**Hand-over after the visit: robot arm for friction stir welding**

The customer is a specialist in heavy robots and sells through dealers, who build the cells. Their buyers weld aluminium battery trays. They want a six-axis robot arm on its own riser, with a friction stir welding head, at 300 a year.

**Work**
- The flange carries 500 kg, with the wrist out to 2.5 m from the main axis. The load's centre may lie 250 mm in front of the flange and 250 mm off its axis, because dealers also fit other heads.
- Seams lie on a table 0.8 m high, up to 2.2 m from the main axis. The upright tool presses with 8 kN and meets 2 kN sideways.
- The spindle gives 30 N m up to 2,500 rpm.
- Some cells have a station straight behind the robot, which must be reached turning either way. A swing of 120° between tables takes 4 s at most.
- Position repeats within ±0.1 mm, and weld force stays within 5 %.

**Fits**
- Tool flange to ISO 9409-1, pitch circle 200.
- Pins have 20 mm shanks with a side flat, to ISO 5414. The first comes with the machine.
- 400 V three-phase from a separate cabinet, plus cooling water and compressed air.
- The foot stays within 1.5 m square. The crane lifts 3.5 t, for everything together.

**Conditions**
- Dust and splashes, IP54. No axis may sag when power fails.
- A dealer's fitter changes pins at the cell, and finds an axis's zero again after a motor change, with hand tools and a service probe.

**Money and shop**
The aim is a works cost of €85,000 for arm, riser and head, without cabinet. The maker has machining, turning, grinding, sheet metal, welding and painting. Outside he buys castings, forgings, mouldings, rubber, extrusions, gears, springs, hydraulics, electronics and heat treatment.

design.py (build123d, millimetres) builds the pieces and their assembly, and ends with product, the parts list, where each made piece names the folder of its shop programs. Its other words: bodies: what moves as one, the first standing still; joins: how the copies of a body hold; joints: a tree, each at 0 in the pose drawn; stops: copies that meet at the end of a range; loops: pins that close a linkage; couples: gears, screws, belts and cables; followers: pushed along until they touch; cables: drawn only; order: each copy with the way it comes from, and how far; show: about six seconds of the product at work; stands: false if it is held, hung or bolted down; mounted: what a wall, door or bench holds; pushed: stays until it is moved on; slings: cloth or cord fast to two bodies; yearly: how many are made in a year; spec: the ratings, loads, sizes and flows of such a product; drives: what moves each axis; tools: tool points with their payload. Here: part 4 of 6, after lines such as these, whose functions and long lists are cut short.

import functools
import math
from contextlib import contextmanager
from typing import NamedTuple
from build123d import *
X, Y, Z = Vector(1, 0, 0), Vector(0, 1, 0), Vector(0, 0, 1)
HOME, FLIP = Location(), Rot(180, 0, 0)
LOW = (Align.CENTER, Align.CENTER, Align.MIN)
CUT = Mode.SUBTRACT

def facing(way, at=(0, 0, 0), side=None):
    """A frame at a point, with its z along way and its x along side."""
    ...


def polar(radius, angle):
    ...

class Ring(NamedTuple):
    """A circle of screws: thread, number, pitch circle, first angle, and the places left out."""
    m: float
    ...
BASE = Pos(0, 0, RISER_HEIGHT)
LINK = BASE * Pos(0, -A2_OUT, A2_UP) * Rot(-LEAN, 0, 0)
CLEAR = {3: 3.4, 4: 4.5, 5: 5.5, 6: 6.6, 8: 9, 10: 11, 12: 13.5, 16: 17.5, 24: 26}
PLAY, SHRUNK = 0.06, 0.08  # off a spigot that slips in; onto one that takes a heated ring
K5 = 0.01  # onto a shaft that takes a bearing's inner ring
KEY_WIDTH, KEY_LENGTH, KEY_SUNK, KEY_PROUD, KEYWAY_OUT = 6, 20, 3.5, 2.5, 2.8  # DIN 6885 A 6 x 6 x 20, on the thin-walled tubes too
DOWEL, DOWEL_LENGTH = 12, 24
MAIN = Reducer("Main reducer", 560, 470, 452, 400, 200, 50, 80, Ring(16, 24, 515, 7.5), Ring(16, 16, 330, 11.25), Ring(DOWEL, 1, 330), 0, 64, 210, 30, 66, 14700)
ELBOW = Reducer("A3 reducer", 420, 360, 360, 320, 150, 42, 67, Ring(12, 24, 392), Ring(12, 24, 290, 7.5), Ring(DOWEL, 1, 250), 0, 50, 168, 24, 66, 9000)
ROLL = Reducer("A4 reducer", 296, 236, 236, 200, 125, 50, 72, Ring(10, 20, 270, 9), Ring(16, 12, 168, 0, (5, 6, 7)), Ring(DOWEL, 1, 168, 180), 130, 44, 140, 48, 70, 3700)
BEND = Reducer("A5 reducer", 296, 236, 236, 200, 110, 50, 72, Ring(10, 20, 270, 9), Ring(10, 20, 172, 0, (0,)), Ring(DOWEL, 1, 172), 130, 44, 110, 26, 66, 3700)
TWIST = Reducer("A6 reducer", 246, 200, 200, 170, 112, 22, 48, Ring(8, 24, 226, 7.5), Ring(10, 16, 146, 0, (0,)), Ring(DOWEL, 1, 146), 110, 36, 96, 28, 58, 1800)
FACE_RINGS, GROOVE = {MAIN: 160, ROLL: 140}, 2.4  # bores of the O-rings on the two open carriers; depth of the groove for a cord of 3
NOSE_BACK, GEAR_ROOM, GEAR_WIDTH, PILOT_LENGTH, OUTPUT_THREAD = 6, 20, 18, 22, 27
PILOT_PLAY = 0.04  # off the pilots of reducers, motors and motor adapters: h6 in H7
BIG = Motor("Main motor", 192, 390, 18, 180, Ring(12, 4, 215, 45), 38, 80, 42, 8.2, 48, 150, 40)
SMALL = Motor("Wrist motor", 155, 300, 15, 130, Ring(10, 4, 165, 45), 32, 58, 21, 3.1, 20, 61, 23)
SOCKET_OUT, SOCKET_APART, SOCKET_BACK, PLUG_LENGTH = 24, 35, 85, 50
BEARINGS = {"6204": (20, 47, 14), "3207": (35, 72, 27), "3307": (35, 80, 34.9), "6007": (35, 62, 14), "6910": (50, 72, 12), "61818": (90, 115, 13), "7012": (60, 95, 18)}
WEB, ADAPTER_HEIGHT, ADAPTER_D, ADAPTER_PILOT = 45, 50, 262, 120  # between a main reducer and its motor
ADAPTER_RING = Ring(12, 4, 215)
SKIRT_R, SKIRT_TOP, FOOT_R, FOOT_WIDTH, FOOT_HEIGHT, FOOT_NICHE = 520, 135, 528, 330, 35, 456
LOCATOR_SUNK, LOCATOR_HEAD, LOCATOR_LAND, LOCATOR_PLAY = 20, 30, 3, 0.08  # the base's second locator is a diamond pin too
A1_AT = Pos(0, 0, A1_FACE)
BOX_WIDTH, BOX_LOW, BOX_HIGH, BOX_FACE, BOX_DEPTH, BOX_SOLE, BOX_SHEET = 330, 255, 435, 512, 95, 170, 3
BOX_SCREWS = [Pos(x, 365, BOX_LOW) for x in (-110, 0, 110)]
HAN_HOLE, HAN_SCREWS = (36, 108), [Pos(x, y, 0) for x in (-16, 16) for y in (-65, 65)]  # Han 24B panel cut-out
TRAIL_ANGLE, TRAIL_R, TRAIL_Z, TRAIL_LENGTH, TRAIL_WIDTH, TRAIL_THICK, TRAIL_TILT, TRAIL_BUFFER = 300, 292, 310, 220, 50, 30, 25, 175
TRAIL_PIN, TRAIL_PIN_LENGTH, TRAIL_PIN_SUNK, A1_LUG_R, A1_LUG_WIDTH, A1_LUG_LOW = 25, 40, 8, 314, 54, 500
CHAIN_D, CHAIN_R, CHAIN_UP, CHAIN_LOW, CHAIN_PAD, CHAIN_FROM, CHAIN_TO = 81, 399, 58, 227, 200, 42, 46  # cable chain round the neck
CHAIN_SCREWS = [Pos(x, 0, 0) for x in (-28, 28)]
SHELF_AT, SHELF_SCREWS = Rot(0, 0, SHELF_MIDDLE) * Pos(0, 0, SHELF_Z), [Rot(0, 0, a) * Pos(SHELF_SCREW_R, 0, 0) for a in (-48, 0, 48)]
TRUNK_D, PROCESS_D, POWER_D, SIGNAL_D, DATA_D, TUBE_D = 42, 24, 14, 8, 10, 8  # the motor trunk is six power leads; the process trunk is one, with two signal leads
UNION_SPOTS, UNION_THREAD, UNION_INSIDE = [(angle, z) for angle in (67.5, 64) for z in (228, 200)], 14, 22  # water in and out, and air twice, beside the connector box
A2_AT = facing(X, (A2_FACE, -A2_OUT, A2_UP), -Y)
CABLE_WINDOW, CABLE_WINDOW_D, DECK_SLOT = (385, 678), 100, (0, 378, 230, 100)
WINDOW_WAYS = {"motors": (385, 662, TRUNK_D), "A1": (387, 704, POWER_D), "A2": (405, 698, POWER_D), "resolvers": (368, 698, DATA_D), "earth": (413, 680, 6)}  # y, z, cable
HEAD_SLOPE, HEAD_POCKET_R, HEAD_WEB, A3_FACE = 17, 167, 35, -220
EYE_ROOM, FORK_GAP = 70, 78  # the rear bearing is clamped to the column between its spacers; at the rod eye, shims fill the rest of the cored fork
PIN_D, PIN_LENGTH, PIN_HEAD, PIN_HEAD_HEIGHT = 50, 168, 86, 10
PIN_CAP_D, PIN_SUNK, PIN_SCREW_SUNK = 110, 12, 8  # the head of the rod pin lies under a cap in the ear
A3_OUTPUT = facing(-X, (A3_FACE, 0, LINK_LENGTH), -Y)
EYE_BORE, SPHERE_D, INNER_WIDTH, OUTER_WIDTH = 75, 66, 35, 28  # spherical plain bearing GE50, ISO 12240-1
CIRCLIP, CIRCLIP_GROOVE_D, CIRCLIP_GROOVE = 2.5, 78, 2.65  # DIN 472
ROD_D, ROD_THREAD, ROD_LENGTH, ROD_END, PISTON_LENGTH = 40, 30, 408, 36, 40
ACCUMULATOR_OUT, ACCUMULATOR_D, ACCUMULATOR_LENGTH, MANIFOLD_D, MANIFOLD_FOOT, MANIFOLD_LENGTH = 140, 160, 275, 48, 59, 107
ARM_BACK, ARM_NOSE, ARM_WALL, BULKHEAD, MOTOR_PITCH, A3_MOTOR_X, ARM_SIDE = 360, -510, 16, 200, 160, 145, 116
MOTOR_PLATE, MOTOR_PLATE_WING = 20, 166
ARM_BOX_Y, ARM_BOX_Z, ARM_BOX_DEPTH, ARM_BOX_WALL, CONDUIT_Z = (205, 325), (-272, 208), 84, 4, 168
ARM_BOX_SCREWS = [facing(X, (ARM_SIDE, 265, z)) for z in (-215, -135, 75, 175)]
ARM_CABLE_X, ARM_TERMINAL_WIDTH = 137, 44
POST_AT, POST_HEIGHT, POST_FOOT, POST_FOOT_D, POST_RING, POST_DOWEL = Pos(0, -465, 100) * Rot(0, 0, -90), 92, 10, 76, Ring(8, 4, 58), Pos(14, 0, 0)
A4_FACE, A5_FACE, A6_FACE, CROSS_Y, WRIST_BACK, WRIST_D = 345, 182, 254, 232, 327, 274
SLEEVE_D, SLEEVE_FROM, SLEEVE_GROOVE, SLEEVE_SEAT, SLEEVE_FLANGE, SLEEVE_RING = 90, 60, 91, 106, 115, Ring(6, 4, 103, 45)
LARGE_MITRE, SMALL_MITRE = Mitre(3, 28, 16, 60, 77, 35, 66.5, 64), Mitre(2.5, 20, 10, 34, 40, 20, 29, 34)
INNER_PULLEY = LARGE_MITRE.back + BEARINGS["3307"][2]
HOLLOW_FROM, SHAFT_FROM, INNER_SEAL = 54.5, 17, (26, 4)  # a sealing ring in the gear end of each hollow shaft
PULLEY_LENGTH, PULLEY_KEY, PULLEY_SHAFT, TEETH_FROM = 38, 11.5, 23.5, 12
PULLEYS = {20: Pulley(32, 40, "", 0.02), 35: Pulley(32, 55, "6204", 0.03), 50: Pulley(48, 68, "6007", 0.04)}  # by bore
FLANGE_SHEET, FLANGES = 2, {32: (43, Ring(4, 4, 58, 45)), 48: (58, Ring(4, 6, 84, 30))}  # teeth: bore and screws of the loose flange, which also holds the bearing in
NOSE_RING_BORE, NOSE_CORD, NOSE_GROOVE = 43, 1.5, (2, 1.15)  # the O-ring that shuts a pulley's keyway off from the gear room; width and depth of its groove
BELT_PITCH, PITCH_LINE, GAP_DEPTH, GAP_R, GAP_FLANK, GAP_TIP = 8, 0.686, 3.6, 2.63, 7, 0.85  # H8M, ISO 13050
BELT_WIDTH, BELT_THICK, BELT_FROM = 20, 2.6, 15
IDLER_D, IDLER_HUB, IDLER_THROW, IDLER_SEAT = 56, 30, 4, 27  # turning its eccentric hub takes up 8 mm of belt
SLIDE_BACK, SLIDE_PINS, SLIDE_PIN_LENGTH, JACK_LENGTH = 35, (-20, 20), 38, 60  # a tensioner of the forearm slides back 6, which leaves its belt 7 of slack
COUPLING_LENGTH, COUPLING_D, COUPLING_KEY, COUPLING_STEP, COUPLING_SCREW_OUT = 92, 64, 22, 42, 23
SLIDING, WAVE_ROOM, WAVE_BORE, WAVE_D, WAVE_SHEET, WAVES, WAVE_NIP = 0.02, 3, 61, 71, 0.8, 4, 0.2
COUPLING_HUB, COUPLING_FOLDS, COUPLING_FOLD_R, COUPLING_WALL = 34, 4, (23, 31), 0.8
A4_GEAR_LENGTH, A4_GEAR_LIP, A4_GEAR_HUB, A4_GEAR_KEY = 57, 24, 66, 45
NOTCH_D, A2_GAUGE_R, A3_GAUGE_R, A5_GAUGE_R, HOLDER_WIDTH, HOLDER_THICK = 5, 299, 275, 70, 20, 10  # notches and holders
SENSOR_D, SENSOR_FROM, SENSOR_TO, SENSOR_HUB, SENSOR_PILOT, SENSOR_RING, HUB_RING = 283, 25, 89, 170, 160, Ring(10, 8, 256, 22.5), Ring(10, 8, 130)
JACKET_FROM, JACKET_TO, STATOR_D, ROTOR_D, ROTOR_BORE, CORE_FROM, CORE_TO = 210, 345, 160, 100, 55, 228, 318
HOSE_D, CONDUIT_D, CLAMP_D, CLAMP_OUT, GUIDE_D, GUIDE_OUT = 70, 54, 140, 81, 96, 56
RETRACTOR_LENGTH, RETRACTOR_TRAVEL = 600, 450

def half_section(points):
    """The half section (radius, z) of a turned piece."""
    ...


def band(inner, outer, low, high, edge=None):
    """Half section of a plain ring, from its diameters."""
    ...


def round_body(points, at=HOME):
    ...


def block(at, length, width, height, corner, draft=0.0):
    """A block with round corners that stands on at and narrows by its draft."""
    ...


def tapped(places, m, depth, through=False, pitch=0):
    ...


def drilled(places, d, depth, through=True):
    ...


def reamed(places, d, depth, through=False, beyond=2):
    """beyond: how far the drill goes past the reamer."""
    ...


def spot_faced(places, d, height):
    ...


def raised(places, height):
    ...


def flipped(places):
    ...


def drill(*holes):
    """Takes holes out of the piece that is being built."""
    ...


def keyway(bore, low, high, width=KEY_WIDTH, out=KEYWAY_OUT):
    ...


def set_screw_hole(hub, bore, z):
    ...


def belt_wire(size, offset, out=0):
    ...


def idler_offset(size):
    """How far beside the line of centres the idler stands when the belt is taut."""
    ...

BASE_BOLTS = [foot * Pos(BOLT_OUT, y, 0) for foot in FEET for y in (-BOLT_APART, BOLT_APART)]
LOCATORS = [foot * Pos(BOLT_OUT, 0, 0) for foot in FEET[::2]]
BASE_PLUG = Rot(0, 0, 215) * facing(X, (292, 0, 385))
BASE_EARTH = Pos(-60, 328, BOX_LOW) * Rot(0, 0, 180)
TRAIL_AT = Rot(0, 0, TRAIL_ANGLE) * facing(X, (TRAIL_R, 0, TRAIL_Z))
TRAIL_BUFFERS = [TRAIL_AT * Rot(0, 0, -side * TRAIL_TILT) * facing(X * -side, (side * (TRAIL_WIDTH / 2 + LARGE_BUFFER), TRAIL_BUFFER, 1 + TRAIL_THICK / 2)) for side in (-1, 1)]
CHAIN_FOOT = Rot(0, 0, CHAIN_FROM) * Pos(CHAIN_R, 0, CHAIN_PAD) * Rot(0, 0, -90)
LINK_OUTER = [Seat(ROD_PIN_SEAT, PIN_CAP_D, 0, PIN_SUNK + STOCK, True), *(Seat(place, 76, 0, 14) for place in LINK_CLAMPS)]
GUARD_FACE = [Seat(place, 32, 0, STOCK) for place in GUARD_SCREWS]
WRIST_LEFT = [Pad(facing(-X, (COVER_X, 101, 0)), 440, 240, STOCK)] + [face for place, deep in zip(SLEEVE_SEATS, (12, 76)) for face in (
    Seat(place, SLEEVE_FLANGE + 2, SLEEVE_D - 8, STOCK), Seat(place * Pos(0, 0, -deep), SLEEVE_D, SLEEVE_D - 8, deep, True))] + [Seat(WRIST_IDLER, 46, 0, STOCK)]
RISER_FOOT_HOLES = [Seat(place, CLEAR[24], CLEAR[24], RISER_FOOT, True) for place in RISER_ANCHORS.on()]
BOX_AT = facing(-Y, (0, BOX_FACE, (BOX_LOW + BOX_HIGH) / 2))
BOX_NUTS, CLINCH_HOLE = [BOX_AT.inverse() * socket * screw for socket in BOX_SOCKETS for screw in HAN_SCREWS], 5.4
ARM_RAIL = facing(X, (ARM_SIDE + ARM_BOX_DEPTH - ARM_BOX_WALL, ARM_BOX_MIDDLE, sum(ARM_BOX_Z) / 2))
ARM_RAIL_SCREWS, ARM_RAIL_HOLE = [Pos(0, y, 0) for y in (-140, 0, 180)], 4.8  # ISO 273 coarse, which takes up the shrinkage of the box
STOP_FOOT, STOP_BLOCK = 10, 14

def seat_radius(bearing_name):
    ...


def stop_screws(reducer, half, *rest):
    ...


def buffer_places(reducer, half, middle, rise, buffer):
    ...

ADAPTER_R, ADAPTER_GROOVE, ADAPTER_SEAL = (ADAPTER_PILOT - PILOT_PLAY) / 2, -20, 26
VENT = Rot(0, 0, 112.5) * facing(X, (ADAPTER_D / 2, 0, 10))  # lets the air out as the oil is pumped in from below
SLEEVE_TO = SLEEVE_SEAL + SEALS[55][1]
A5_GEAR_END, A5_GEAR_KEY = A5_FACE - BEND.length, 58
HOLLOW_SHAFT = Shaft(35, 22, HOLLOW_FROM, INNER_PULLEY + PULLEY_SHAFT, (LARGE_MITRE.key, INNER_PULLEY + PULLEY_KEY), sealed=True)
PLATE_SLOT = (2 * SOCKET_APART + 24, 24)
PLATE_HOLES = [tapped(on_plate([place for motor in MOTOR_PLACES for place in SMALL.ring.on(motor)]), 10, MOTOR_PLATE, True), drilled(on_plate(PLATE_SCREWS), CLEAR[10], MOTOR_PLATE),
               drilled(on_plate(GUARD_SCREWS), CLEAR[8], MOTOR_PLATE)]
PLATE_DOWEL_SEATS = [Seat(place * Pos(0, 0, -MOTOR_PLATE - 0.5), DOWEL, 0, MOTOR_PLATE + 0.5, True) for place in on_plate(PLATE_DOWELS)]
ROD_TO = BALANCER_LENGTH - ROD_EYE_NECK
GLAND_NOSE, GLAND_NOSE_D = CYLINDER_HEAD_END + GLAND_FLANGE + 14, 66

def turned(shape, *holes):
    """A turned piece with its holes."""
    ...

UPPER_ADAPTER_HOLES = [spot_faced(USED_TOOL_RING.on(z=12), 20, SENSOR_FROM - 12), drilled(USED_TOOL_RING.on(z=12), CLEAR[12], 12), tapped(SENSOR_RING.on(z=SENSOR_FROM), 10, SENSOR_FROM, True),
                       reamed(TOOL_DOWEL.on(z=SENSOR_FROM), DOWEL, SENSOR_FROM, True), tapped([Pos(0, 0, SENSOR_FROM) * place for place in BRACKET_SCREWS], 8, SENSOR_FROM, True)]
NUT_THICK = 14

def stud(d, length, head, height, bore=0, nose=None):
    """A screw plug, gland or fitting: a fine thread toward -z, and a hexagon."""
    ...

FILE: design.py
def make_bulkhead_union():
    """It takes a tube of 8 at each end."""
    with BuildPart() as union:
        add(stud(UNION_THREAD, UNION_INSIDE, 17, 6, 6, (15, 16)))
        add([round_body(band(0, TUBE_D + 0.4, low, low + 14)) for low in (-UNION_INSIDE, 2)], mode=CUT)
    return union.part


def make_clinch_nut():
    return turned([(2, -0.9), (2.7, -0.9), (2.7, 0), (3.95, 0), (3.95, 2), (2, 2)])


def make_locking_nut():
    with BuildPart() as nut:
        with BuildSketch():
            RegularPolygon(8, 6, major_radius=False)
            Circle(5, mode=CUT)
        extrude(amount=8.4)
        revolve(half_section([(5, 8.4), (7.5, 8.4), (6.4, 11.4), (5, 11.4)]))
    return nut.part


def hex_nut(d, flats, height):
    with BuildPart() as nut:
        with BuildSketch():
            RegularPolygon(flats / 2, 6, major_radius=False)
            Circle(d / 2, mode=CUT)
        extrude(amount=height)
    return nut.part


def make_shoulder_screw():
    """ISO 7379, with its origin under the head. The play of the lever comes off its shoulder."""
    r = TRAIL_PIN / 2 - 0.03
    with BuildPart() as screw:
        revolve(half_section([(0, -TRAIL_PIN_LENGTH - 27), (10, -TRAIL_PIN_LENGTH - 27, 1), (10, -TRAIL_PIN_LENGTH), (r, -TRAIL_PIN_LENGTH), (r, 0), (18, 0), (18, 16, 1.5), (0, 16)]))
        with BuildSketch(Plane.XY.offset(6)):
            RegularPolygon(6, 6, major_radius=False)
        extrude(amount=10, mode=CUT)
    return screw.part


def make_gauge_cap():
    """It is 3 % under the cartridge's size."""
    return turned([(7.75, 17), (9.5, 17), (9.5, 29.5, 1), (0, 29.5), (0, 28), (7.75, 28)])


def make_chain_bracket():
    """The end link of the cable chain, which grips its leads. The chain runs along x."""
    with BuildPart() as bracket:
        add([block(HOME, 80, 50, 8, 6), block(HOME, 28, 44, 24, 4), round_body(band(0, CHAIN_D + 9, -15, 15, 1), facing(X, (0, 0, CHAIN_UP)))])
        add(round_body(band(0, CHAIN_D, -20, 20), facing(X, (0, 0, CHAIN_UP))), mode=CUT)
        drill(drilled(raised(CHAIN_SCREWS, 8), CLEAR[8], 8))
    return bracket.part


def make_idler():
    """A plain roller on a sealed bearing, round an eccentric hub with two flats."""
    low, high = BELT_FROM - 1, BELT_FROM + BELT_WIDTH + 1
    with BuildPart() as idler:
        add(round_body([(0, 0), (IDLER_HUB / 2, 0, 0.5), (IDLER_HUB / 2, low + 1), (IDLER_D / 2 - 3, low + 1), (IDLER_D / 2 - 3, low), (IDLER_D / 2, low, 0.5), (IDLER_D / 2, high, 0.5), (IDLER_D / 2 - 3, high),
                        (IDLER_D / 2 - 3, high - 1), (IDLER_HUB / 2, high - 1), (IDLER_HUB / 2, PULLEY_LENGTH, 0.5), (0, PULLEY_LENGTH)], Pos(IDLER_THROW, 0, 0)))
        with Locations(*[(IDLER_THROW, side * (IDLER_HUB / 2 + 0.5), low / 2 + 1) for side in (-1, 1)]):
            Box(IDLER_HUB, 4, 8, mode=CUT)
        drill(drilled([Pos(0, 0, IDLER_SEAT)], 10.2, IDLER_SEAT), spot_faced([Pos(0, 0, IDLER_SEAT)], 17, PULLEY_LENGTH))
    return idler.part


def make_belt_tensioner():
    """A roller on a sealed bearing, in a fork that slides along z on two pins. The roller's middle is at the origin."""
    half = BELT_WIDTH / 2 + 1
    with BuildPart() as fork:
        with BuildSketch(Plane.XZ.offset(half + 1)) as cheek:
            Circle(11)
            Polygon((-11, 0), (11, 0), (16, SLIDE_BACK), (-16, SLIDE_BACK), align=None)
        extrude(cheek.sketch, 5)
        mirror(about=Plane.XZ)
        with Locations((0, 0, SLIDE_BACK - 5)):
            Box(2 * SLIDE_PINS[1] + 16, 2 * half + 12, 5, align=LOW)
        add([round_body([(0, 0), ((DOWEL - PLAY) / 2, 0), ((DOWEL - PLAY) / 2, SLIDE_PIN_LENGTH, 1), (0, SLIDE_PIN_LENGTH)], Pos(x, 0, SLIDE_BACK)) for x in SLIDE_PINS])
        add([round_body(band(0, IDLER_D, -half, half, 0.5), facing(Y)), round_body(band(0, 17, -half - 2, half + 2), facing(Y))])
    return fork.part


LUG_THICK, LUG_LENGTH, LUG_UP = 2, 32, 4.5


def make_earth_lug():
    """A crimped ring lug whose lead leaves toward +x."""
    with BuildPart() as lug:
        with BuildSketch():
            Circle(7.5)
            Rectangle(18, 8, align=(Align.MIN, Align.CENTER))
            Circle(4.2, mode=CUT)
        extrude(amount=LUG_THICK)
        add(round_body(band(0, 8, 16, LUG_LENGTH), facing(X, (0, 0, LUG_UP))))
    return lug.part


def entry_disc(window, ways):
    """A slit rubber disc that grips each cable in a window of the column."""
    with BuildPart() as disc:
        revolve(half_section(band(0, 1.03 * window, 0, 20, 2)))
        for x, y, d in ways:
            with Locations((x, y)):
                Hole(d / 2, 50)
    return disc.part


def make_cable_entry():
    return entry_disc(CABLE_WINDOW_D, [(y - CABLE_WINDOW[0], z - CABLE_WINDOW[1], d) for y, z, d in WINDOW_WAYS.values()])


def make_slot_grommet():
    with BuildPart() as grommet:
        with BuildSketch():
            SlotOverall(PLATE_SLOT[0] + 1, PLATE_SLOT[1] + 1)
            SlotOverall(PLATE_SLOT[0] - 6, PLATE_SLOT[1] - 6, mode=CUT)
        extrude(amount=MOTOR_PLATE)
    return grommet.part


def hose_cuff(d):
    """Closes a spout round its hose, and takes the pull. It is 3 % under the spout's size."""
    r = 0.97 * (d + 9) / 2
    return turned([(r, 10), (r + 4, 10), (r + 4, 31), (d / 2 + 3, 38), (d / 2, 38), (d / 2, 28), (r, 28)])


def bearing_rings(name):
    """Inner and outer ring, each with its share of the balls."""
    bore, outside, width = BEARINGS[name]
    split, lip = bore / 2 + (outside - bore) * 0.16, (outside - bore) * 0.08
    inner = [(bore / 2, 0, 0.4), (split, 0), (split, 0.35 * width), (split + lip, 0.35 * width), (split + lip, 0.65 * width), (split, 0.65 * width), (split, width), (bore / 2, width, 0.4)]
    gap, rim = 0.04, outside / 2 - (outside - bore) * 0.15
    outer = [(split + gap, 0.3), (rim, 0.3), (rim, 0), (outside / 2, 0, 0.4), (outside / 2, width, 0.4), (rim, width), (rim, width - 0.3), (split + gap, width - 0.3), (split + gap, 0.65 * width + gap),
             (split + lip + gap, 0.65 * width + gap), (split + lip + gap, 0.35 * width - gap), (split + gap, 0.35 * width - gap)]
    return turned(inner), turned(outer)


def lip_seal(bore, outside, width):
    """Its open side looks toward +z."""
    r, big = bore / 2, outside / 2
    return turned([(r + 1, 0), (big, 0, 0.4), (big, width), (big - 1.5, width), (big - 1.5, 1.8), (r + 2.6, 1.8), (r + 2.2, width - 1), (r + 0.6, width - 1), (r, width - 2.4), (r, width - 3), (r + 1, width - 4.4)])


def sealing_ring(bore, outside):
    """A ring of 4 without a spring, whose lip looks toward +z."""
    return turned([(bore / 2 + 1, 0), (outside / 2 + 0.4, 0, 0.6), (outside / 2 + 0.4, 4), (bore / 2 - 0.2, 4), (bore / 2 - 0.2, 3)])


def reducer_inside(size):
    """Depths of the discs' room and of the case, the width of a main bearing, and its inner and outer radius."""
    core = size.length - GEAR_ROOM
    return round(0.42 * core), round(0.72 * core), core, round(0.18 * core), size.output / 2 - 3, size.tail / 2 - 9


def crank_places(size, turn=0):
    return Ring(0, 3, size.crank_circle, 90 + turn).on()


def carrier_holes(size):
    return tapped(size.output_ring.on(), size.output_ring.m, OUTPUT_THREAD)


def reducer_case(size):
    near, far, core, width, inner, seat = reducer_inside(size)
    r, pilot, groove = size.body / 2, (size.body - PILOT_PLAY) / 2, -size.back - 10
    tail = [(pilot, -size.back - PILOT_LENGTH, 1), (size.tail / 2, -size.back - PILOT_LENGTH), (size.tail / 2, -core, 1)] if size.tail < size.body else [(pilot, -core, 1)]
    return turned([(seat, -NOSE_BACK), (r, -NOSE_BACK, 1), (r, -size.front), (size.flange / 2, -size.front, 1), (size.flange / 2, -size.back, 1), (pilot, -size.back), (pilot, groove + 2), (r - 2.4, groove + 2),
                   (r - 2.4, groove - 2), (pilot, groove - 2), *tail, (seat, -core), (seat, -far), (seat - 5, -far), (seat - 5, -near), (seat, -near)],
                  drilled(size.case_ring.on(z=-size.front), CLEAR[size.case_ring.m], size.back - size.front))


def reducer_carrier(size):
    near, far, core, width, inner, seat = reducer_inside(size)
    out, bore = (size.output - PILOT_PLAY) / 2, size.bore / 2
    floor = -8 if size.recess else 0
    middle = [(bore, floor)] if size in FACE_RINGS else [(bore, floor - 6), (0, floor - 6), (0, floor)]
    middle += [(size.recess / 2, -8), (size.recess / 2, 0, 0.6)] * bool(size.recess)
    with BuildPart() as carrier:
        revolve(half_section([*middle, (out, 0, 0.8), (out, width - near + 0.04), (inner - 0.04, width - near + 0.04), (inner - 0.04, -near), (bore, -near)]))
        revolve(half_section([(bore, -far), (inner - 0.04, -far), (inner - 0.04, -far - width - 0.04), (out, -far - width - 0.04), (out, -core), (bore, -core)]))
        add([round_body(band(0, size.crank_circle * 0.28, -far, -near), place) for place in crank_places(size, 60)])
        add([round_body(band(0, size.crank_circle * 0.2, -core - 1, 6 - near), place) for place in crank_places(size)], mode=CUT)
        if size in FACE_RINGS:
            revolve(half_section(band(FACE_RINGS[size] - 1, FACE_RINGS[size] + 7, -GROOVE, 0)), mode=CUT)
        drill(carrier_holes(size), spot_faced(size.dowel.on(z=-DOWEL_LENGTH / 2), DOWEL, DOWEL_LENGTH / 2))
    return carrier.part


def reducer_disc(size):
    """A cycloidal disc."""
    near, far, core, width, inner, seat = reducer_inside(size)
    thick = (far - near) / 2
    with BuildPart() as disc:
        with Locations((0, 0, 0.2)):
            Cylinder(seat - 6, thick - 0.4, align=LOW)
        with Locations(*crank_places(size, 60)):
            Hole(size.crank_circle * 0.14 + 3, 200)
        with Locations(*crank_places(size)):
            Hole(size.crank_circle * 0.1, 200)
        Hole(size.bore / 2 + 3, 200)
    return disc.part


def reducer_crank(size):
    near = reducer_inside(size)[0]
    r, wheel = size.crank_circle * 0.1, (size.crank_circle - size.pinion) / 2 - 0.5
    return turned([(0, 6 - near), (r, 6 - near), (r, GEAR_WIDTH - size.length), (wheel, GEAR_WIDTH - size.length, 1), (wheel, -size.length, 1), (0, -size.length)])


def reducer_bearing(size):
    near, far, core, width, inner, seat = reducer_inside(size)
    return turned(band(2 * inner, 2 * seat, 0, width, 0.5))


def reducer_seal(size):
    return lip_seal(size.output - PILOT_PLAY, 2 * reducer_inside(size)[5], 8)


def keyed_hub(shape, bore, key, screw, hub_d, width=KEY_WIDTH):
    with BuildPart() as part:
        revolve(half_section(shape))
        keyway(bore, *key, width)
        drill(set_screw_hole(hub_d, bore, screw))
    return part.part


INPUT_HUB, INPUT_SCREW, MOTOR_KEY = 60, 18, (10, 10, 70)


def motor_input_gear(size, reach):
    """The input gear of a reducer, on a main motor whose flange is reach from the far side of the gears. Its journal of 40 runs right up to the pinion."""
    r, end, neck = size.pinion / 2, BIG.shaft_length, reach - GEAR_WIDTH - 1
    return keyed_hub([(BIG.shaft / 2, 6), (INPUT_HUB / 2, 6, 1), (INPUT_HUB / 2, end + 12, 2), (20, end + 12), (20, neck, 1.5), (r, neck), (r, reach, 1), (0, reach), (0, end), (BIG.shaft / 2, end)],
                     BIG.shaft, (6, end), INPUT_SCREW, INPUT_HUB, MOTOR_KEY[0])


def make_main_input_gear():
    return motor_input_gear(MAIN, WEB + ADAPTER_HEIGHT + MAIN.length)


def make_a3_input_gear():
    return motor_input_gear(ELBOW, A3_MOTOR_X - A3_FACE - ELBOW.length + GEAR_WIDTH)


def make_a4_input_gear():
    """The A6 tube passes through its pinion, and through a seal in its hub."""
    neck = GEAR_WIDTH + 1
    return keyed_hub([(25, A4_GEAR_LIP), (21, A4_GEAR_LIP), (21, neck + 0.5), (18.5, neck + 0.5), (18.5, 0, 1), (ROLL.pinion / 2, 0, 0.5), (ROLL.pinion / 2, neck), (A4_GEAR_HUB / 2, neck, 1), (A4_GEAR_HUB / 2, A4_GEAR_LENGTH - 1),
                      (28.5, A4_GEAR_LENGTH - 1), (28.5, A4_GEAR_LENGTH), (25, A4_GEAR_LENGTH)], 50, (A4_GEAR_LIP, A4_GEAR_LENGTH), A4_GEAR_KEY, A4_GEAR_HUB)


def make_a5_input_gear():
    end = -A5_GEAR_END
    return keyed_hub([(0, end - GEAR_WIDTH), (BEND.pinion / 2, end - GEAR_WIDTH, 1), (BEND.pinion / 2, end + 1), (17, end + 2), (17, end + 28, 1), (10, end + 28), (10, end + 2), (0, end + 2)], 20, (end + 2, end + 28), -A5_GEAR_KEY, 34)

def make_a6_input_gear():
    end, hub_d = A6_FACE - TWIST.length, PULLEYS[35].hub
    return keyed_hub([(17.5, INNER_PULLEY), (21, INNER_PULLEY), (21, INNER_PULLEY + 1), (hub_d / 2, INNER_PULLEY + 1, 1), (hub_d / 2, end - 2, 1), (TWIST.pinion / 2, end - 2), (TWIST.pinion / 2, end + GEAR_WIDTH, 1),
                      (0, end + GEAR_WIDTH), (0, HOLLOW_SHAFT.high), (17.5, HOLLOW_SHAFT.high)], 35, (INNER_PULLEY, HOLLOW_SHAFT.high), INNER_PULLEY + PULLEY_KEY, hub_d)


COUPLING_SCREWS = [facing(X, (9, COUPLING_SCREW_OUT, z)) for z in (COUPLING_KEY, COUPLING_LENGTH - COUPLING_KEY)]
COUPLING_THREADS = tapped(raised(COUPLING_SCREWS, -10), 8, 16, True)


def make_coupling():
    """A rigid keyed coupling. It is slit, and a screw at each end draws it onto its shaft."""
    r, small = COUPLING_D / 2, (20 + K5) / 2
    with BuildPart() as coupling:
        revolve(half_section([(small, 0, 0.5), (13.5, 0), (13.5, 7), (r, 7, 1), (r, COUPLING_LENGTH, 1), (SMALL.shaft / 2, COUPLING_LENGTH, 0.5), (SMALL.shaft / 2, COUPLING_STEP), (small, COUPLING_STEP)]))
        keyway(20, 0, COUPLING_STEP)
        keyway(SMALL.shaft, COUPLING_STEP, COUPLING_LENGTH, MOTOR_KEY[0])
        Box(2, r, COUPLING_LENGTH, align=(Align.CENTER, Align.MIN, Align.MIN), mode=CUT)
        with Locations((0, 0, COUPLING_STEP)):
            Box(COUPLING_D, r, 2, align=(Align.CENTER, Align.MIN, Align.MIN), mode=CUT)
        drill(spot_faced(COUPLING_SCREWS, 14, r), drilled(COUPLING_SCREWS, CLEAR[8], 9), COUPLING_THREADS._replace(depth=r))
    return coupling.part


def make_bellows_coupling():
    """Two keyed clamp hubs, with a steel bellows between them."""
    low, high = COUPLING_HUB, COUPLING_LENGTH - COUPLING_HUB
    folds = [(COUPLING_FOLD_R[k % 2], low + (high - low) * k / (2 * COUPLING_FOLDS)) for k in range(2 * COUPLING_FOLDS + 1)]
    with BuildPart() as coupling:
        add(make_coupling())
        revolve(half_section(band(0, COUPLING_D, low, high)), mode=CUT)
        revolve(half_section([*((r, z - COUPLING_WALL / 2) for r, z in folds[:1]), *((r + COUPLING_WALL, z) for r, z in folds), *((r, z + COUPLING_WALL / 2) for r, z in folds[-1:]), *((r - COUPLING_WALL, z) for r, z in folds[::-1])]))
    return coupling.part


def make_wave_washer():
    """It stands on z = 0, and is drawn a little into the ring that it presses on."""
    rise, steps = WAVE_ROOM + WAVE_NIP - WAVE_SHEET, 8 * WAVES
    rims = [Edge.make_spline([Vector(*polar(d / 2, 360 * k / steps), rise * math.sin(math.pi * WAVES * k / steps) ** 2) for k in range(steps)], periodic=True) for d in (WAVE_BORE, WAVE_D)]
    with BuildPart() as washer:
        add(Solid.extrude(Face.make_surface_from_curves(*rims), Z * WAVE_SHEET))
    return washer.part


def mitre_gear(size):
    """Teeth are involutes on the back cone, drawn in toward the apex."""
    m, cone = size.module, size.module * size.teeth / math.sqrt(2)
    base, small = cone * math.cos(math.radians(20)), 1 - size.face / cone
    along, out = Vector(1, 0, 1).normalized(), Vector(1, 0, -1).normalized()

    def involute(radius):
        angle = math.acos(min(base / radius, 1))
        return math.tan(angle) - angle

    flank = [(h, (cone + h) * ((math.pi * m / 2 - 0.06 * m) / 2 / cone + involute(cone) - involute(cone + h))) for h in (-1.5 * m, -0.7 * m, 0, 0.5 * m, 0.95 * m)]
    corners = [along * cone + out * h + Y * w for h, w in flank] + [along * cone + out * h - Y * w for h, w in flank[::-1]]
    tooth = Solid.make_loft([Wire.make_polygon([p * share for p in corners]) for share in (1, small)], ruled=True)
    root, heel = along * cone - out * 1.25 * m, along * cone - out * 2.2 * m
    shape = [(root.X * small, root.Z * small), (root.X, root.Z), (heel.X, heel.Z)]
    if size is LARGE_MITRE:
        floor = SMALL_MITRE.back + BEARINGS["6204"][2]
        shape += [(size.hub / 2, heel.Z), (size.hub / 2, size.back - 1), (21, size.back - 1), (21, size.back), (17.5, size.back), (17.5, floor), (seat_radius("6204"), floor), (seat_radius("6204"), root.Z * small + 5)]
        key = (floor, size.back)
    else:
        shape += [(size.hub / 2, heel.Z), (size.hub / 2, size.back - 1), (12, size.back - 1), (12, size.back), (10, size.back), (10, root.Z * small)]
        key = (SHAFT_FROM, size.back)
    with BuildPart() as gear:
        revolve(half_section(shape))
        with PolarLocations(0, size.teeth):
            add(tooth)
        keyway(size.bore, *key)
        drill(set_screw_hole(size.hub, size.bore, size.screw))
    return gear.part


def belt(size):
    """An H8M belt, bent round its idler."""
    outer, inner = (belt_wire(size, idler_offset(size), out - PITCH_LINE) for out in (BELT_THICK, 0))
    with BuildPart() as band_:
        extrude(Face(outer, [inner]), BELT_WIDTH, dir=Z)
    return band_.part


def motor_inside(size):
    """Radius of the bore, and where stator, brake and resolver begin and end."""
    length = size.length
    return size.square / 2 - 20, (-length + 128, -50), (-length + 48, -length + 92), (-length + 14, -length + 36)


def motor_sockets(size):
    """Power and resolver sockets; they look toward the shaft."""
    return [Pos(size.square / 2 + SOCKET_OUT, side * SOCKET_APART, SOCKET_BACK - size.length) for side in (-1, 1)]


def motor_housing(size):
    bore, half, length = motor_inside(size)[0], size.square / 2, size.length
    with BuildPart() as motor:
        with BuildSketch():
            Rectangle(size.square, size.square)
        extrude(amount=-length + 14)
        chamfer(motor.edges().filter_by(Axis.Z), size.square * 0.07)
        with BuildSketch(Plane.XY.offset(-size.flange)):
            with PolarLocations(size.ring.circle / 2 + 22, 4, 45):
                RectangleRounded(70, 46, 12)
        extrude(amount=-length, mode=CUT)
        add(block(Pos(0, 0, 14 - length) * FLIP, size.square - 26, size.square - 26, 14, size.square * 0.31, 8))
        with Locations((0, 0, 118 - length)):
            Box(size.square + 4, size.square + 4, 1.5, mode=CUT)
            Cylinder(bore + 10, 3)
        with BuildSketch(Plane.XY.offset(-size.flange - 14)):  # flutes between the ribs of the stator's case
            with PolarLocations(half, 4):
                with GridLocations(0, size.square * 0.3, 1, 2):
                    Rectangle(5, size.square * 0.09)
        extrude(amount=size.flange + 146 - length, mode=CUT)
        revolve(half_section([(0, -length - 14), (15, -length - 14, 2), (15, 1 - length), (0, 1 - length)]))
        revolve(half_section([(0, 0), ((size.pilot - PILOT_PLAY) / 2, 0), ((size.pilot - PILOT_PLAY) / 2, 4, 0.6), (0, 4)]))
        for socket, d in zip(motor_sockets(size), (size.plug, 17)):
            half = max(d / 2 + 3, 15)
            add(block(socket * Pos((half - SOCKET_OUT - 2) / 2, 0, -36), SOCKET_OUT + 2 + half, 2 * half, 36, 8))
            add(round_body(band(0, d, 0, 12, 0.5), socket))
        shaft = size.shaft / 2 + 1.5
        revolve(half_section([(0, 5), (shaft, 5), (shaft, -12), (shaft + 19, -12), (shaft + 19, -32), (bore, -32), (bore, 114 - length), (shaft + 19, 114 - length), (shaft + 19, 94 - length), (bore - 8, 94 - length),
                              (bore - 8, 40 - length), (30, 40 - length), (30, 12 - length), (0, 12 - length)]), mode=CUT)
        drill(drilled(size.ring.on(), CLEAR[size.ring.m], size.flange))
    return motor.part


def motor_rotor(size):
    bore, (low, high), brake, resolver = motor_inside(size)
    r, journal, core = size.shaft / 2, size.shaft / 2 + 1, bore * 0.6
    with BuildPart() as rotor:
        revolve(half_section([(0, size.shaft_length), (r, size.shaft_length, 1), (r, 0), (journal, 0), (journal, -32.04), (journal + 4, -32.04), (journal + 4, high - 14), (core, high - 14), (core, low + 14), (journal + 4, low + 14),
                              (journal + 4, 114.04 - size.length), (journal, 114.04 - size.length), (journal, brake[0] + 26), (bore - 24, brake[0] + 26), (bore - 24, brake[0] + 20), (journal, brake[0] + 20),
                              (journal, brake[0] - 4), (10, brake[0] - 4), (10, resolver[0]), (0, resolver[0])]))
        with BuildSketch(Plane.YZ):
            with Locations((0, size.shaft_length / 2)):
                SlotOverall(size.shaft_length - 20, MOTOR_KEY[0], rotation=90)  # DIN 6885: h9, in a keyway of D10
        extrude(amount=r + KEY_PROUD)
    return rotor.part


def motor_stator(size):
    bore, (low, high), *rest = motor_inside(size)
    air = bore * 0.6 + 1
    return turned([(air, low + 14), (air + 3, low + 14), (air + 3, low, 4), (bore - 6, low, 4), (bore - 6, low + 14), (bore, low + 14), (bore, high - 14), (bore - 6, high - 14), (bore - 6, high, 4), (air + 3, high, 4), (air + 3, high - 14), (air, high - 14)])


def motor_brake(size):
    bore, stator, (low, high), resolver = motor_inside(size)
    r = size.shaft / 2 + 3
    return turned([(r, low), (bore - 8, low), (bore - 8, high), (r, high), (r, low + 26.3), (bore - 22, low + 26.3), (bore - 22, low + 19.7), (r, low + 19.7)])


def motor_resolver(size):
    return turned(band(21, 60, *motor_inside(size)[3]))


def motor_bearing(size):
    return turned(band(size.shaft + 2.08, size.shaft + 41, 0, 20, 0.5))


def round_plug(d, body):
    """A keyed round plug that screws onto its socket."""
    with BuildPart() as plug:
        revolve(half_section([(d / 2, 1), (body / 2, 1, 1), (body / 2, 18, 1), (body / 2 - 2, 18), (body / 2 - 2, PLUG_LENGTH - 8), (body / 2 - 4, PLUG_LENGTH), (0, PLUG_LENGTH), (0, 12), (d / 2, 12)]))
    return plug.part


def make_panel_socket():
    """Han 24B bulkhead housing with its insert."""
    with BuildPart() as socket:
        add(block(HOME, 46, 142, 4, 6))
        add(block(Pos(0, 0, 4), 44, 118, 26, 6))
        add(block(FLIP, HAN_HOLE[0] - 2, HAN_HOLE[1] - 2, 12, 3))
        add(block(Pos(0, 0, 30), 34, 106, 14, 4))
        drill(drilled(raised(HAN_SCREWS, 4), CLEAR[4], 4))
    return socket.part


def make_panel_plug():
    """Han 24B high hood with its insert and locking lever."""
    with BuildPart() as hood:
        add(block(Pos(0, 0, 30), 48, 120, 70, 8))
        add(block(Pos(0, 0, 100), 48, 120, 96, 10, 4))
        add(block(Pos(0, 0, 88), 58, 100, 14, 8))
        for side in (-1, 1):  # cheeks of the lever, on their pivots
            add([block(facing(X * side, (side * 23, 14, 104)) * Rot(0, 0, side * 18), 112, 18, 7, 8), round_body(band(0, 16, 0, 10, 1), facing(X * side, (side * 23, -28, 90)))])
        add(round_body(band(0, 12, -30, 30, 1), facing(X, (0, 67, 121))))
        add(block(Pos(0, 0, 29), 34.1, 106.1, 15, 4), mode=CUT)
    return hood.part


def make_buffer(d, length, m=10, stud_length=14):
    return turned([(0, -stud_length), (m / 2, -stud_length, 0.6), (m / 2, 0), (d / 2, 0, 1), (d / 2, length, 3), (0, length)])


def make_accumulator():
    r, neck = ACCUMULATOR_D / 2, 34
    with BuildPart() as vessel:
        with BuildSketch(Plane.XZ):
            with BuildLine():
                Polyline((20, neck), (20, 8), (14, 8), (14, 0), (10, 0), (10, -11), (0, -11), (0, ACCUMULATOR_LENGTH + neck), (14, ACCUMULATOR_LENGTH + neck), (14, ACCUMULATOR_LENGTH + neck - 10))
                TangentArc((r, ACCUMULATOR_LENGTH + neck - 90), (14, ACCUMULATOR_LENGTH + neck - 10), tangent=(0, 1))
                Polyline((r, ACCUMULATOR_LENGTH + neck - 90), (r, 176), (r + 1.5, 174), (r + 1.5, 168), (r, 166), (r, neck + 70))
                TangentArc((r, neck + 70), (20, neck), tangent=(0, -1))
            make_face()
        revolve()
        revolve(half_section([(0, -12), (4, -12), (4, neck + 8), (r - 7, neck + 60, 20), (r - 7, ACCUMULATOR_LENGTH - 45, 20), (0, ACCUMULATOR_LENGTH + 14)]), mode=CUT)
    return vessel.part


def make_pressure_gauge():
    with BuildPart() as gauge:
        add(stud(12, 10, 17, 14))
        revolve(half_section([(0, 14), (29, 14, 3), (29, 42, 1), (26, 42), (26, 40), (0, 40)]))
    return gauge.part


def spherical_rings():
    """Inner and outer ring of an eye's bearing, about its centre."""
    with BuildPart() as inner:
        Sphere(SPHERE_D / 2)
        Cylinder(SPHERE_D, INNER_WIDTH, mode=Mode.INTERSECT)
        Hole(PIN_D / 2, SPHERE_D)
    with BuildPart() as outer:
        revolve(half_section(band(0, EYE_BORE, -OUTER_WIDTH / 2, OUTER_WIDTH / 2, 0.6)))
        Sphere(SPHERE_D / 2 + 0.04, mode=CUT)
    return inner.part, outer.part


def make_circlip():
    with BuildPart() as clip:
        with BuildSketch():
            Circle(CIRCLIP_GROOVE_D / 2)
            with Locations((2, 0)):
                Circle(CIRCLIP_GROOVE_D / 2 - 4.6, mode=CUT)
            with Locations(*[polar(34.5, angle) for angle in (-21, 21)]):
                Circle(4.2)
                Circle(1.5, mode=CUT)
            Polygon((0, 0), polar(50, -13), polar(50, 13), align=None, mode=CUT)
        extrude(amount=CIRCLIP)
    return clip.part


def make_fork_shim():
    return turned(band(PIN_D + 0.1, 62, 0, (FORK_GAP - EYE_ROOM) / 2 - 0.1))


def make_pin_cap():
    r, top = PIN_CAP_D / 2, PIN_SUNK + 1
    return turned([(r - 1.5, 2), (r, 2, 0.6), (r, top, 1), (0, top), (0, top - 1.5), (r - 1.5, top - 1.5)])


def make_rod_wiper():
    r = ROD_D / 2
    return turned([(r + 0.5, 0), (r + 4, 0), (r + 4, 4), (r + 1.5, 4), (r + 0.8, 7), (r - 0.4, 7), (r + 0.5, 4)])


# The folds span 66 to 302 over the stroke. They are 405 long when pulled flat, and 30 when shut; the last three are small enough to enter the fork.
BELLOWS_FROM, BELLOWS_FOLDS, BELLOWS_WALL, BELLOWS_ROOT, CUFF = GLAND_NOSE - 13, (52, *[40] * 7, 38, 36, 34), 1, 22, 12
BELLOWS_LENGTH = ROD_TO - BELLOWS_FROM
CUFFS = (GLAND_NOSE_D + 6, ROD_D + 6)


def make_bellows():
    first, last, t = CUFF + 2, BELLOWS_LENGTH - CUFF, BELLOWS_WALL
    pitch = (last - first) / len(BELLOWS_FOLDS)
    outside, inside = [], []
    for k, r in enumerate(BELLOWS_FOLDS):
        crest, root = first + (k + 0.5) * pitch, first + (k + 1) * pitch
        outside += [(r, crest - t), (r, crest + t), (BELLOWS_ROOT + t, root)]
        inside += [(r - t, crest), (BELLOWS_ROOT, root - t), (BELLOWS_ROOT, root + t)]
    return turned([(GLAND_NOSE_D / 2, 0), (CUFFS[0] / 2, 0), (CUFFS[0] / 2, first), *outside, (CUFFS[1] / 2, BELLOWS_LENGTH), (ROD_D / 2, BELLOWS_LENGTH), (ROD_D / 2, last), *inside[-2::-1], (GLAND_NOSE_D / 2, first + t)])


def ear_clip(d):
    with BuildPart() as clip:
        revolve(half_section(band(d, d + 1.4, 2, CUFF - 1)))
        with Locations((d / 2 + 2.7, 0, CUFF / 2 + 0.5)):
            Box(5, 10, CUFF - 3)
    return clip.part


def hose_clamp(d, bore, foot, width):
    """A hinged ring on a foot. The hose runs along x; the foot stands on z = 0."""
    with BuildPart() as clamp:
        add(round_body([(0, -width / 2), (d / 2, -width / 2, 2), (d / 2, -width / 2 + 8), (d / 2 - 4, -width / 2 + 8), (d / 2 - 4, width / 2 - 8), (d / 2, width / 2 - 8), (d / 2, width / 2, 2), (0, width / 2)], facing(X, (0, 0, foot))))
        add(block(HOME, width - 2, 50, foot - d / 4, 6))
        with Locations(*[(0, side * (d / 2 - 4), foot) for side in (-1, 1)]):
            Box(width - 6, 18, 26)
        add(round_body(band(0, bore, -width, width), facing(X, (0, 0, foot))), mode=CUT)
        drill(drilled([Pos(0, 0, 8)], CLEAR[10], 8), spot_faced([Pos(0, 0, 8)], 17, 2 * foot),
              drilled([facing(Y * side, (0, side * (d / 2 + 5), foot + z)) for side in (-1, 1) for z in (-7, 7)], 8, 4, False))  # sockets of the hinge's and the latch's screws
    return clamp.part


def make_retractor_clamp():
    """A dowel in its foot keeps it in line with the forearm."""
    with BuildPart() as clamp:
        add(hose_clamp(CLAMP_D, 104, CLAMP_OUT, 46))
        drill(reamed([POST_DOWEL * FLIP], 6, 9))
    return clamp.part


def make_hose_sleeve():
    """The ball sleeve that lets the hose swivel in its clamp."""
    r = HOSE_D / 2 + 1
    half = [(52, 24), (60, 30), (60, 44), (48, 66), (44, 72), (56, 84), (56, 90), (r + 3, 90), (r, 84)]
    with BuildPart() as sleeve:
        add(round_body([*half, *((a, -b) for a, b in half[::-1])], facing(X, (0, 0, CLAMP_OUT))))
        drill(spot_faced([Pos(0, 0, 8)], 17, 2 * CLAMP_OUT))
    return sleeve.part


def make_hose_retractor():
    """The ball sleeve that the hose slides through, with the return spring behind it and the ring that grips the hose at the spring's end. The coils are."""
    r, end = HOSE_D / 2 + 1, -90 - RETRACTOR_LENGTH
    coils = [(r + out, z - along) for z in range(-90, end + 30, -30) for out, along in ((9, 15), (3, 30))][:-1]
    with BuildPart() as retractor:
        add(make_hose_sleeve())
        add(round_body([(r, -80), (r + 3, -80), *coils, (r + 3, end + 30), (r + 12, end + 30, 2), (r + 12, end, 2), (HOSE_D / 2, end), (HOSE_D / 2, end + 30), (r, end + 30)], facing(X, (0, 0, CLAMP_OUT))))
    return retractor.part


ELBOW_RISE, ELBOW_R = 92, 62


def make_hose_elbow():
    """The swivel elbow in the wrist clamp. It rises toward -x and turns toward +y."""
    with BuildPart() as elbow:
        add(round_body([(33, 46), (46, 46), (60, 30), (52, 24), (52, -24), (60, -30), (62, -56), (54, -64), (62, -72), (56, -ELBOW_RISE), (33, -ELBOW_RISE)], facing(X, (0, 0, CLAMP_OUT))))
        ribs = [(33, 56, 0, 90)] + [(50, 59, a, a + 7) for a in range(4, 90, 15)]
        for inner, outer, first, last in ribs:
            ring = Plane((-ELBOW_RISE, 0, CLAMP_OUT), z_dir=X) * (Face(Wire.make_circle(outer)) - Face(Wire.make_circle(inner))).face()
            turn = Axis((-ELBOW_RISE, ELBOW_R, CLAMP_OUT), -Z)
            add(Solid.revolve(ring.rotate(turn, first), last - first, turn))
        drill(spot_faced([Pos(0, 0, 8)], 17, 2 * CLAMP_OUT))
    return elbow.part


def terminal_block(length, width, height, screws):
    """A row of feed-through terminals. It hangs below z = 0."""
    with BuildPart() as row:
        add(block(FLIP, width, length, height, 4))
        drill(tapped(screws, 4, 10))
    return row.part


def make_arm_terminals():
    with BuildPart() as row:
        add(terminal_block(456, ARM_TERMINAL_WIDTH, 68, ARM_RAIL_SCREWS))
        add([round_body(band(0, 22, -1, ARM_BOX_DEPTH), ARM_RAIL.inverse() * place) for place in ARM_BOX_SCREWS], mode=CUT)
    return row.part


SENSOR_SEAT, SENSOR_SOCKET = 65, Rot(0, 0, -90) * facing(X, (SENSOR_D / 2, 0, 58))
SENSOR_HOLES = tapped(HUB_RING.on(z=SENSOR_TO), 10, 22)


def make_force_sensor():
    r = SENSOR_D / 2
    with BuildPart() as sensor:
        revolve(half_section([(30, SENSOR_FROM - 4), (SENSOR_PILOT / 2 - 0.02, SENSOR_FROM - 4, 0.6), (SENSOR_PILOT / 2 - 0.02, SENSOR_FROM), (r, SENSOR_FROM, 0.8), (r, SENSOR_FROM + 16), (r - 1.5, SENSOR_FROM + 17), (r, SENSOR_FROM + 18),
                              (r, SENSOR_TO - 11, 1.5), (112, SENSOR_TO - 11), (112, 48), (SENSOR_HUB / 2 - 0.02, 48), (SENSOR_HUB / 2 - 0.02, SENSOR_TO, 0.6), (30, SENSOR_TO)]))
        add(round_body(band(0, 17, -4, 12, 0.5), SENSOR_SOCKET))
        drill(SENSOR_HOLES, spot_faced(SENSOR_RING.on(z=SENSOR_SEAT), 18, 14), drilled(SENSOR_RING.on(z=SENSOR_SEAT), CLEAR[10], SENSOR_SEAT - SENSOR_FROM))
    return sensor.part


def make_spindle_stator():
    air, r = ROTOR_D / 2 + 0.6, STATOR_D / 2
    return turned([(air, CORE_FROM), (air + 3, CORE_FROM), (air + 3, CORE_FROM - 20, 4), (r - 5, CORE_FROM - 20, 4), (r - 5, CORE_FROM), (r, CORE_FROM), (r, CORE_TO), (r - 5, CORE_TO), (r - 5, CORE_TO + 15, 4),
                   (air + 3, CORE_TO + 15, 4), (air + 3, CORE_TO), (air, CORE_TO)])


def make_lock_nut():
    with BuildPart() as nut:
        revolve(half_section([(30, 0), (35.5, 0), (40, -4), (40, -NUT_THICK), (30, -NUT_THICK)]))
        with PolarLocations(40, 4):
            Box(6, 7, 40, mode=CUT)
    return nut.part


# ---- Putting it together
# Screws go in with thread locker; those of the reducers and the spindle are class 12.9. Joint faces of housings, covers and boxes get a liquid gasket.
# Shafts go through their seals under a fitting sleeve, which covers the keyseats.
# A1 to A4 run in oil. A5, A6 and the mitre gears run in fluid gear grease, which flows back to the teeth. Each room has a filler and a drain.
# The fillers of the three grease rooms are relief plugs. Pulleys, and inner rings that have far to go, are put on hot.
PLACES, BODIES, JOINS, ORDER = {}, {"frame": []}, [], []
BENCHES = [ORDER]


def spot(frame, x=0, y=0, z=0):
    return [round(v, 3) for v in (frame * Pos(x, y, z)).position]


def way(frame, x=0, y=0, z=1):
    return [round(v, 6) for v in (frame * Pos(x, y, z)).position - frame.position]


def place(piece, body, at):
    """Notes one more copy of a piece, and gives its name."""
    PLACES.setdefault(piece, []).append(at)
    copy = f"{piece}-{len(PLACES[piece])}"
    BODIES.setdefault(body, []).append(copy)
    return copy


def step(copies, source=None, travel=0, **more):
    BENCHES[-1].append({"put": list(copies), **({"from": source, "travel": travel} if travel else {}), **more})


def put(piece, body, at, travel=0, source=None, joined=None, how="press", **more):
    """One copy goes in, from its own +z unless source says otherwise."""
    copy = place(piece, body, at)
    step([copy], source or way(at), travel, **more)
    if joined:
        JOINS.append([copy, joined, how])
    return copy


def screws(m, length, body, places, kind="Screw M", travel=0):
    step([place(f"{kind}{m}x{length}", body, at) for at in places], way(places[0]), travel or length + 4)


@contextmanager
def bench(name, source, travel, **more):
    """What is built aside, and then goes in as one."""
    BENCHES.append([])
    yield
    steps = BENCHES.pop()
    BENCHES[-1] += [{"group": name, "steps": steps}, {"put": ["@" + name], "from": source, "travel": travel, **more}]


def back(frame):
    return way(frame, 0, 0, -1)


def bearing(name, at, inner_body, outer_body, shaft, housing, source, travel):
    """Both rings go in together. A shaft or housing that comes later is joined by the caller."""
    rings = place(f"Bearing {name} inner", inner_body, at), place(f"Bearing {name} outer", outer_body, at)
    step(rings, source, travel)
    JOINS.extend([ring, seat, "press"] for ring, seat in zip(rings, (shaft, housing)) if seat)
    return rings


def key(body, frame, d, z):
    return put("Key", body, frame * Pos(d / 2 - KEY_SUNK, 0, z), 10, way(frame, 1, 0, 0))


def lock(body, frame, d, z, **more):
    """The set screw that bears on a key."""
    return put("Set screw M5x6", body, frame * facing(X, (d / 2 + KEY_PROUD + 6, 0, z)), 16, **more)


def reducer(size, case_at, case_body, carrier_at, carrier_body, source, travel):
    near, far, core, width, inner, seat = reducer_inside(size)
    name = size.name
    parts = [place(name + " case", case_body, case_at), place(name + " carrier", carrier_body, carrier_at)]
    parts += [place(name + " crank", carrier_body, carrier_at * at) for at in crank_places(size)]
    parts += [place(name + " disc", carrier_body, carrier_at * Pos(0, 0, z)) for z in (-far, -(near + far) / 2)]
    parts += [place(name + " bearing", case_body, case_at * Pos(0, 0, z)) for z in (-near, -far - width)]
    parts += [place(name + " seal", case_body, case_at * Pos(0, 0, -NOSE_BACK) * FLIP), place(name + " O-ring", case_body, case_at * Pos(0, 0, -size.back - 10))]
    if size in FACE_RINGS:
        parts.append(place(name + " gasket", carrier_body, carrier_at * Pos(0, 0, 1.5 - GROOVE)))
    step(parts, source, travel)
    return parts


def motor(size, at, body, rotor_body):
    name = size.name
    parts = [place(name + " " + part, rotor_body if part == "rotor" else body, at) for part in ("housing", "stator", "rotor", "brake", "resolver")]
    parts += [place(name + " bearing", body, at * Pos(0, 0, z)) for z in (-32, 94 - size.length)]
    step(parts)
    for plug, socket in zip((f"Power plug M{size.plug}", "Signal plug"), motor_sockets(size)):
        put(plug, body, at * socket, 14)
    return parts


def main_motor(axis, at, body, gear, travel):
    with bench(axis + " drive", back(at), travel):
        parts = motor(BIG, at, body, axis + " rotor")
        gear = put(gear, axis + " rotor", at, 90)
        lock(axis + " rotor", at, BIG.shaft, INPUT_SCREW)
    screws(12, 40, body, flipped(BIG.ring.on(at, -BIG.flange)))
    return parts, gear


def column_motor(axis, frame):
    return frame * Pos(0, 0, WEB + ADAPTER_HEIGHT) * Rot(0, 0, 90 if axis == "A1" else 180) * FLIP


def column_drive(axis, frame):
    """Screws a main reducer's carrier to the column, and fits its motor."""
    screws(16, 70, "column", MAIN.output_ring.on(frame, WEB))
    seat = frame * Pos(0, 0, WEB) * Rot(0, 0, 180 * (axis == "A2"))  # the vent of A2 is at the top
    with bench(axis + " adapter", way(seat), 500):
        adapter = put("Motor adapter", "column", seat)
        put("Oil seal 60", "column", seat * Pos(0, 0, ADAPTER_SEAL) * FLIP, 45, way(seat), adapter)
        put("O-ring 115x3", "column", seat * Pos(0, 0, ADAPTER_GROOVE), in_place="opened")
        put("Vent plug", "column", seat * VENT, 12)
    screws(12, 50, "column", ADAPTER_RING.on(seat, 30))
    return main_motor(axis, column_motor(axis, frame), "column", "Main input gear", 600)


def stop(name, sizes, at, body, lengths, buffer):
    """The stop bar goes on under some of the reducer's screws."""
    size, face = sizes[0], at * Pos(0, 0, -sizes[0].front)
    with bench(name, way(face), 90):
        put(name, body, face)
        for seat in buffer_places(*sizes):
            put(buffer, body, face * seat, 18)
    ring, under = size.case_ring, stop_screws(*sizes)
    screws(ring.m, lengths[0], body, ring._replace(without=under).on(face))
    screws(ring.m, lengths[1], body, [ring.on(face, STOP_FOOT)[k] for k in under])


def carrier_pin(size, at, body, holder):
    """The pin is pressed into the piece that a reducer's carrier will be screwed to, with its lands along the pitch circle."""
    return put("Diamond pin", body, size.dowel.on(at)[0] * Rot(0, 0, size.dowel.first) * FLIP, 16, joined=holder)


def pulley_on(bore, at, body, shaft, travel):
    return put(f"Pulley {bore}", body, at, travel, joined=shaft)


def belt_on(name, body, at, travel, *ends):
    """The belt slides on slack from the side. Then each of its pulleys (bore, place, body) gets its flange."""
    belt_ = put(name, body, at * Pos(0, 0, BELT_FROM), travel)
    for bore, wheel_at, wheel_body in ends:
        face = wheel_at * Pos(0, 0, PULLEY_LENGTH)
        put("Large pulley flange" if bore == 50 else "Pulley flange", wheel_body, face, travel)
        screws(4, 10, wheel_body, FLANGES[PULLEYS[bore].teeth][1].on(face, FLANGE_SHEET), "Button screw M")
    return belt_


def gauge(body, at, capped=True):
    cartridge = put("Gauge cartridge", body, at, 12)
    if capped:
        put("Gauge cap", body, at, 14, joined=cartridge)


def held_gauge(piece, body, at, places):
    put(piece, body, at, 12)
    screws(6, 20, body, [at * Pos(x, 0, HOLDER_THICK) for x in places])
    gauge(body, at * Pos(0, 0, HOLDER_THICK))


def plugs(body, frame, places, filler="Oil plug"):
    for piece, at in zip((filler, "Oil plug"), places):
        put(piece, body, frame * at, 16)


def chain_bracket(body, at):
    put("Chain bracket", body, at, 20)
    screws(8, 20, body, [at * screw for screw in raised(CHAIN_SCREWS, 8)])


def mitre_on(size, at, body, travel):
    key(body, at, size.bore, size.key)
    gear = put("Large mitre gear" if size is LARGE_MITRE else "Small mitre gear", body, at, travel, back(at))  # shims behind it set the backlash
    lock(body, at, size.bore, size.screw)
    return gear


def gear_sleeve(at, sleeve_at, body, shaft_body, lined=True):
    """A hollow shaft with a large mitre gear, in a double-row bearing and its sleeve, whose seal runs on the hub that follows. lined: a shaft will run inside it."""
    sleeve = put("Bearing sleeve", body, sleeve_at)
    put("O-ring 87x2", body, sleeve_at * Pos(0, 0, SLEEVE_GROOVE), in_place="opened")
    with bench(shaft_body + " shaft", back(at), 90):
        shaft = put("Hollow shaft", shaft_body, at)
        if lined:
            inner_seal(at, shaft_body, shaft)
        bearing("3307", at * Pos(0, 0, LARGE_MITRE.back), shaft_body, body, shaft, sleeve, way(at), 65)
        gear = mitre_on(LARGE_MITRE, at, shaft_body, 30)
        key(shaft_body, at, 35, INNER_PULLEY + PULLEY_KEY)
    put("Oil seal 55", body, sleeve_at * Pos(0, 0, SLEEVE_TO) * FLIP, 26, way(at), sleeve)
    return gear, shaft


def inner_seal(at, body, shaft):
    put("Shaft seal", body, at * Pos(0, 0, HOLLOW_FROM + INNER_SEAL[1] + 0.5) * FLIP, 8, joined=shaft)


def belt_cartridge(at, sleeve_at, hollow_body, solid_body, shaft, solid_at):
    """The two shafts, one in the other, at one end of the wrist belts."""
    gear, hollow = gear_sleeve(at, sleeve_at, "wrist", hollow_body)
    wheel_at = at * Pos(0, 0, INNER_PULLEY)
    with bench(hollow_body + " pulley", way(at), 40):  # while the far end of the hollow shaft can still be backed through its gear
        wheel = pulley_on(35, wheel_at, hollow_body, hollow, 0)
        put(f"O-ring {NOSE_RING_BORE}x{NOSE_CORD}", hollow_body, wheel_at * Pos(0, 0, NOSE_GROOVE[1] / 2), 4, back(at))
    with bench(shaft.lower(), back(at), 190):
        solid = put(shaft, solid_body, solid_at)
        bearing("6204", at * Pos(0, 0, SMALL_MITRE.back), solid_body, hollow_body, solid, gear, *((back(at), 35) if shaft == "Cross shaft" else (way(at), 160)))
        small = mitre_on(SMALL_MITRE, solid_at, solid_body, 30) if shaft == "Cross shaft" else None
    bearing("6204", wheel_at * Pos(0, 0, PULLEY_LENGTH - BEARINGS["6204"][2]), solid_body, hollow_body, solid, wheel, way(at), 56)
    return gear, small, wheel, solid


def eye_bearing(at, eye, body, pin_body):
    """The outer ring is pressed into the eye between two circlips; inner ring and spacers stand still on the pin."""
    bearing("GE50", at, pin_body, body, None, eye, way(at), 55)
    for side in (at * FLIP, at):
        put("Circlip", body, side * Pos(0, 0, OUTER_WIDTH / 2), 22, joined=eye, how="snap")
        put("Eye spacer", pin_body, side, 18)


CLAMPS = {"Hose sleeve": "Hose clamp", "Hose retractor": "Retractor clamp", "Hose elbow": "Wrist clamp"}

def clamp_on(at, body, sleeve="Hose sleeve", length=20):
    parts = [place("Hose guide", body, at)] if not sleeve else [place(CLAMPS[sleeve], body, at), place(sleeve, body, at)]
    step(parts, way(at), 30)
    screws(10, length, body, [at * Pos(0, 0, 8)])


def earth_screw(body, at, length=16):
    """The protective conductor of one casting, on a bare spot."""
    put("Earth lug", body, at, 12)
    screws(8, length, body, [at * Pos(0, 0, LUG_THICK)])


def boxed_terminals(piece, at, body, places, thick):
    put(piece, body, at, 110, back(at))
    screws(4, 12 if thick > 2 else 10, body, [at * screw * Pos(0, 0, thick) for screw in places])


# Riser and base
foot = put("Riser foot", "frame", HOME)
shell = put("Riser shell", "frame", HOME, 40, joined=foot, how="weld")  # fillet welds
top = put("Riser top", "frame", BASE, 40, joined=shell, how="weld")
put("Dowel 20x50", "frame", BASE * LOCATORS[0] * Pos(0, 0, -LOCATOR_SUNK), 25, joined=top)
put("Large diamond pin", "frame", BASE * LOCATORS[1], 25, joined=top)
put("Base", "frame", BASE, 60)
screws(24, 70, "frame", [BASE * at * Pos(0, 0, FOOT_HEIGHT - 1) for at in BASE_BOLTS], "Bolt M")
put("Oil plug", "frame", BASE * BASE_PLUG, 16)
A1, A2, A3 = BASE * A1_AT, BASE * A2_AT, LINK * A3_OUTPUT
a1_reducer = reducer(MAIN, A1, "frame", A1, "column", way(A1), 160)
screws(16, 60, "frame", MAIN.case_ring.on(A1, -MAIN.front))
earth_screw("frame", BASE * BASE_EARTH)
chain_bracket("frame", BASE * CHAIN_FOOT)
a1_buffers = [put("Large buffer", "frame", BASE * at, 18) for at in TRAIL_BUFFERS]
TRAIL = BASE * TRAIL_AT
trailing_stop = put("Trailing stop", "trailing stop", TRAIL * Rot(0, 0, TRAIL_TILT) * Pos(0, 0, 1), 40)
put("Shoulder screw", "frame", TRAIL * Pos(0, 0, TRAIL_PIN_LENGTH - TRAIL_PIN_SUNK), 70)
with bench("connector box", way(BASE), 60):
    box = put("Connector box", "frame", BASE * BOX_AT)
    nuts = [place("Clinch nut", "frame", BASE * BOX_AT * at * Pos(0, 0, -BOX_SHEET) * FLIP) for at in BOX_NUTS]
    step(nuts, way(BASE * BOX_AT), 5)
    JOINS.extend([nut, box, "press"] for nut in nuts)
screws(8, 16, "frame", [BASE * at for at in raised(BOX_SCREWS, BOX_SHEET)])
put("Chain shelf", "frame", BASE * SHELF_AT, 120)
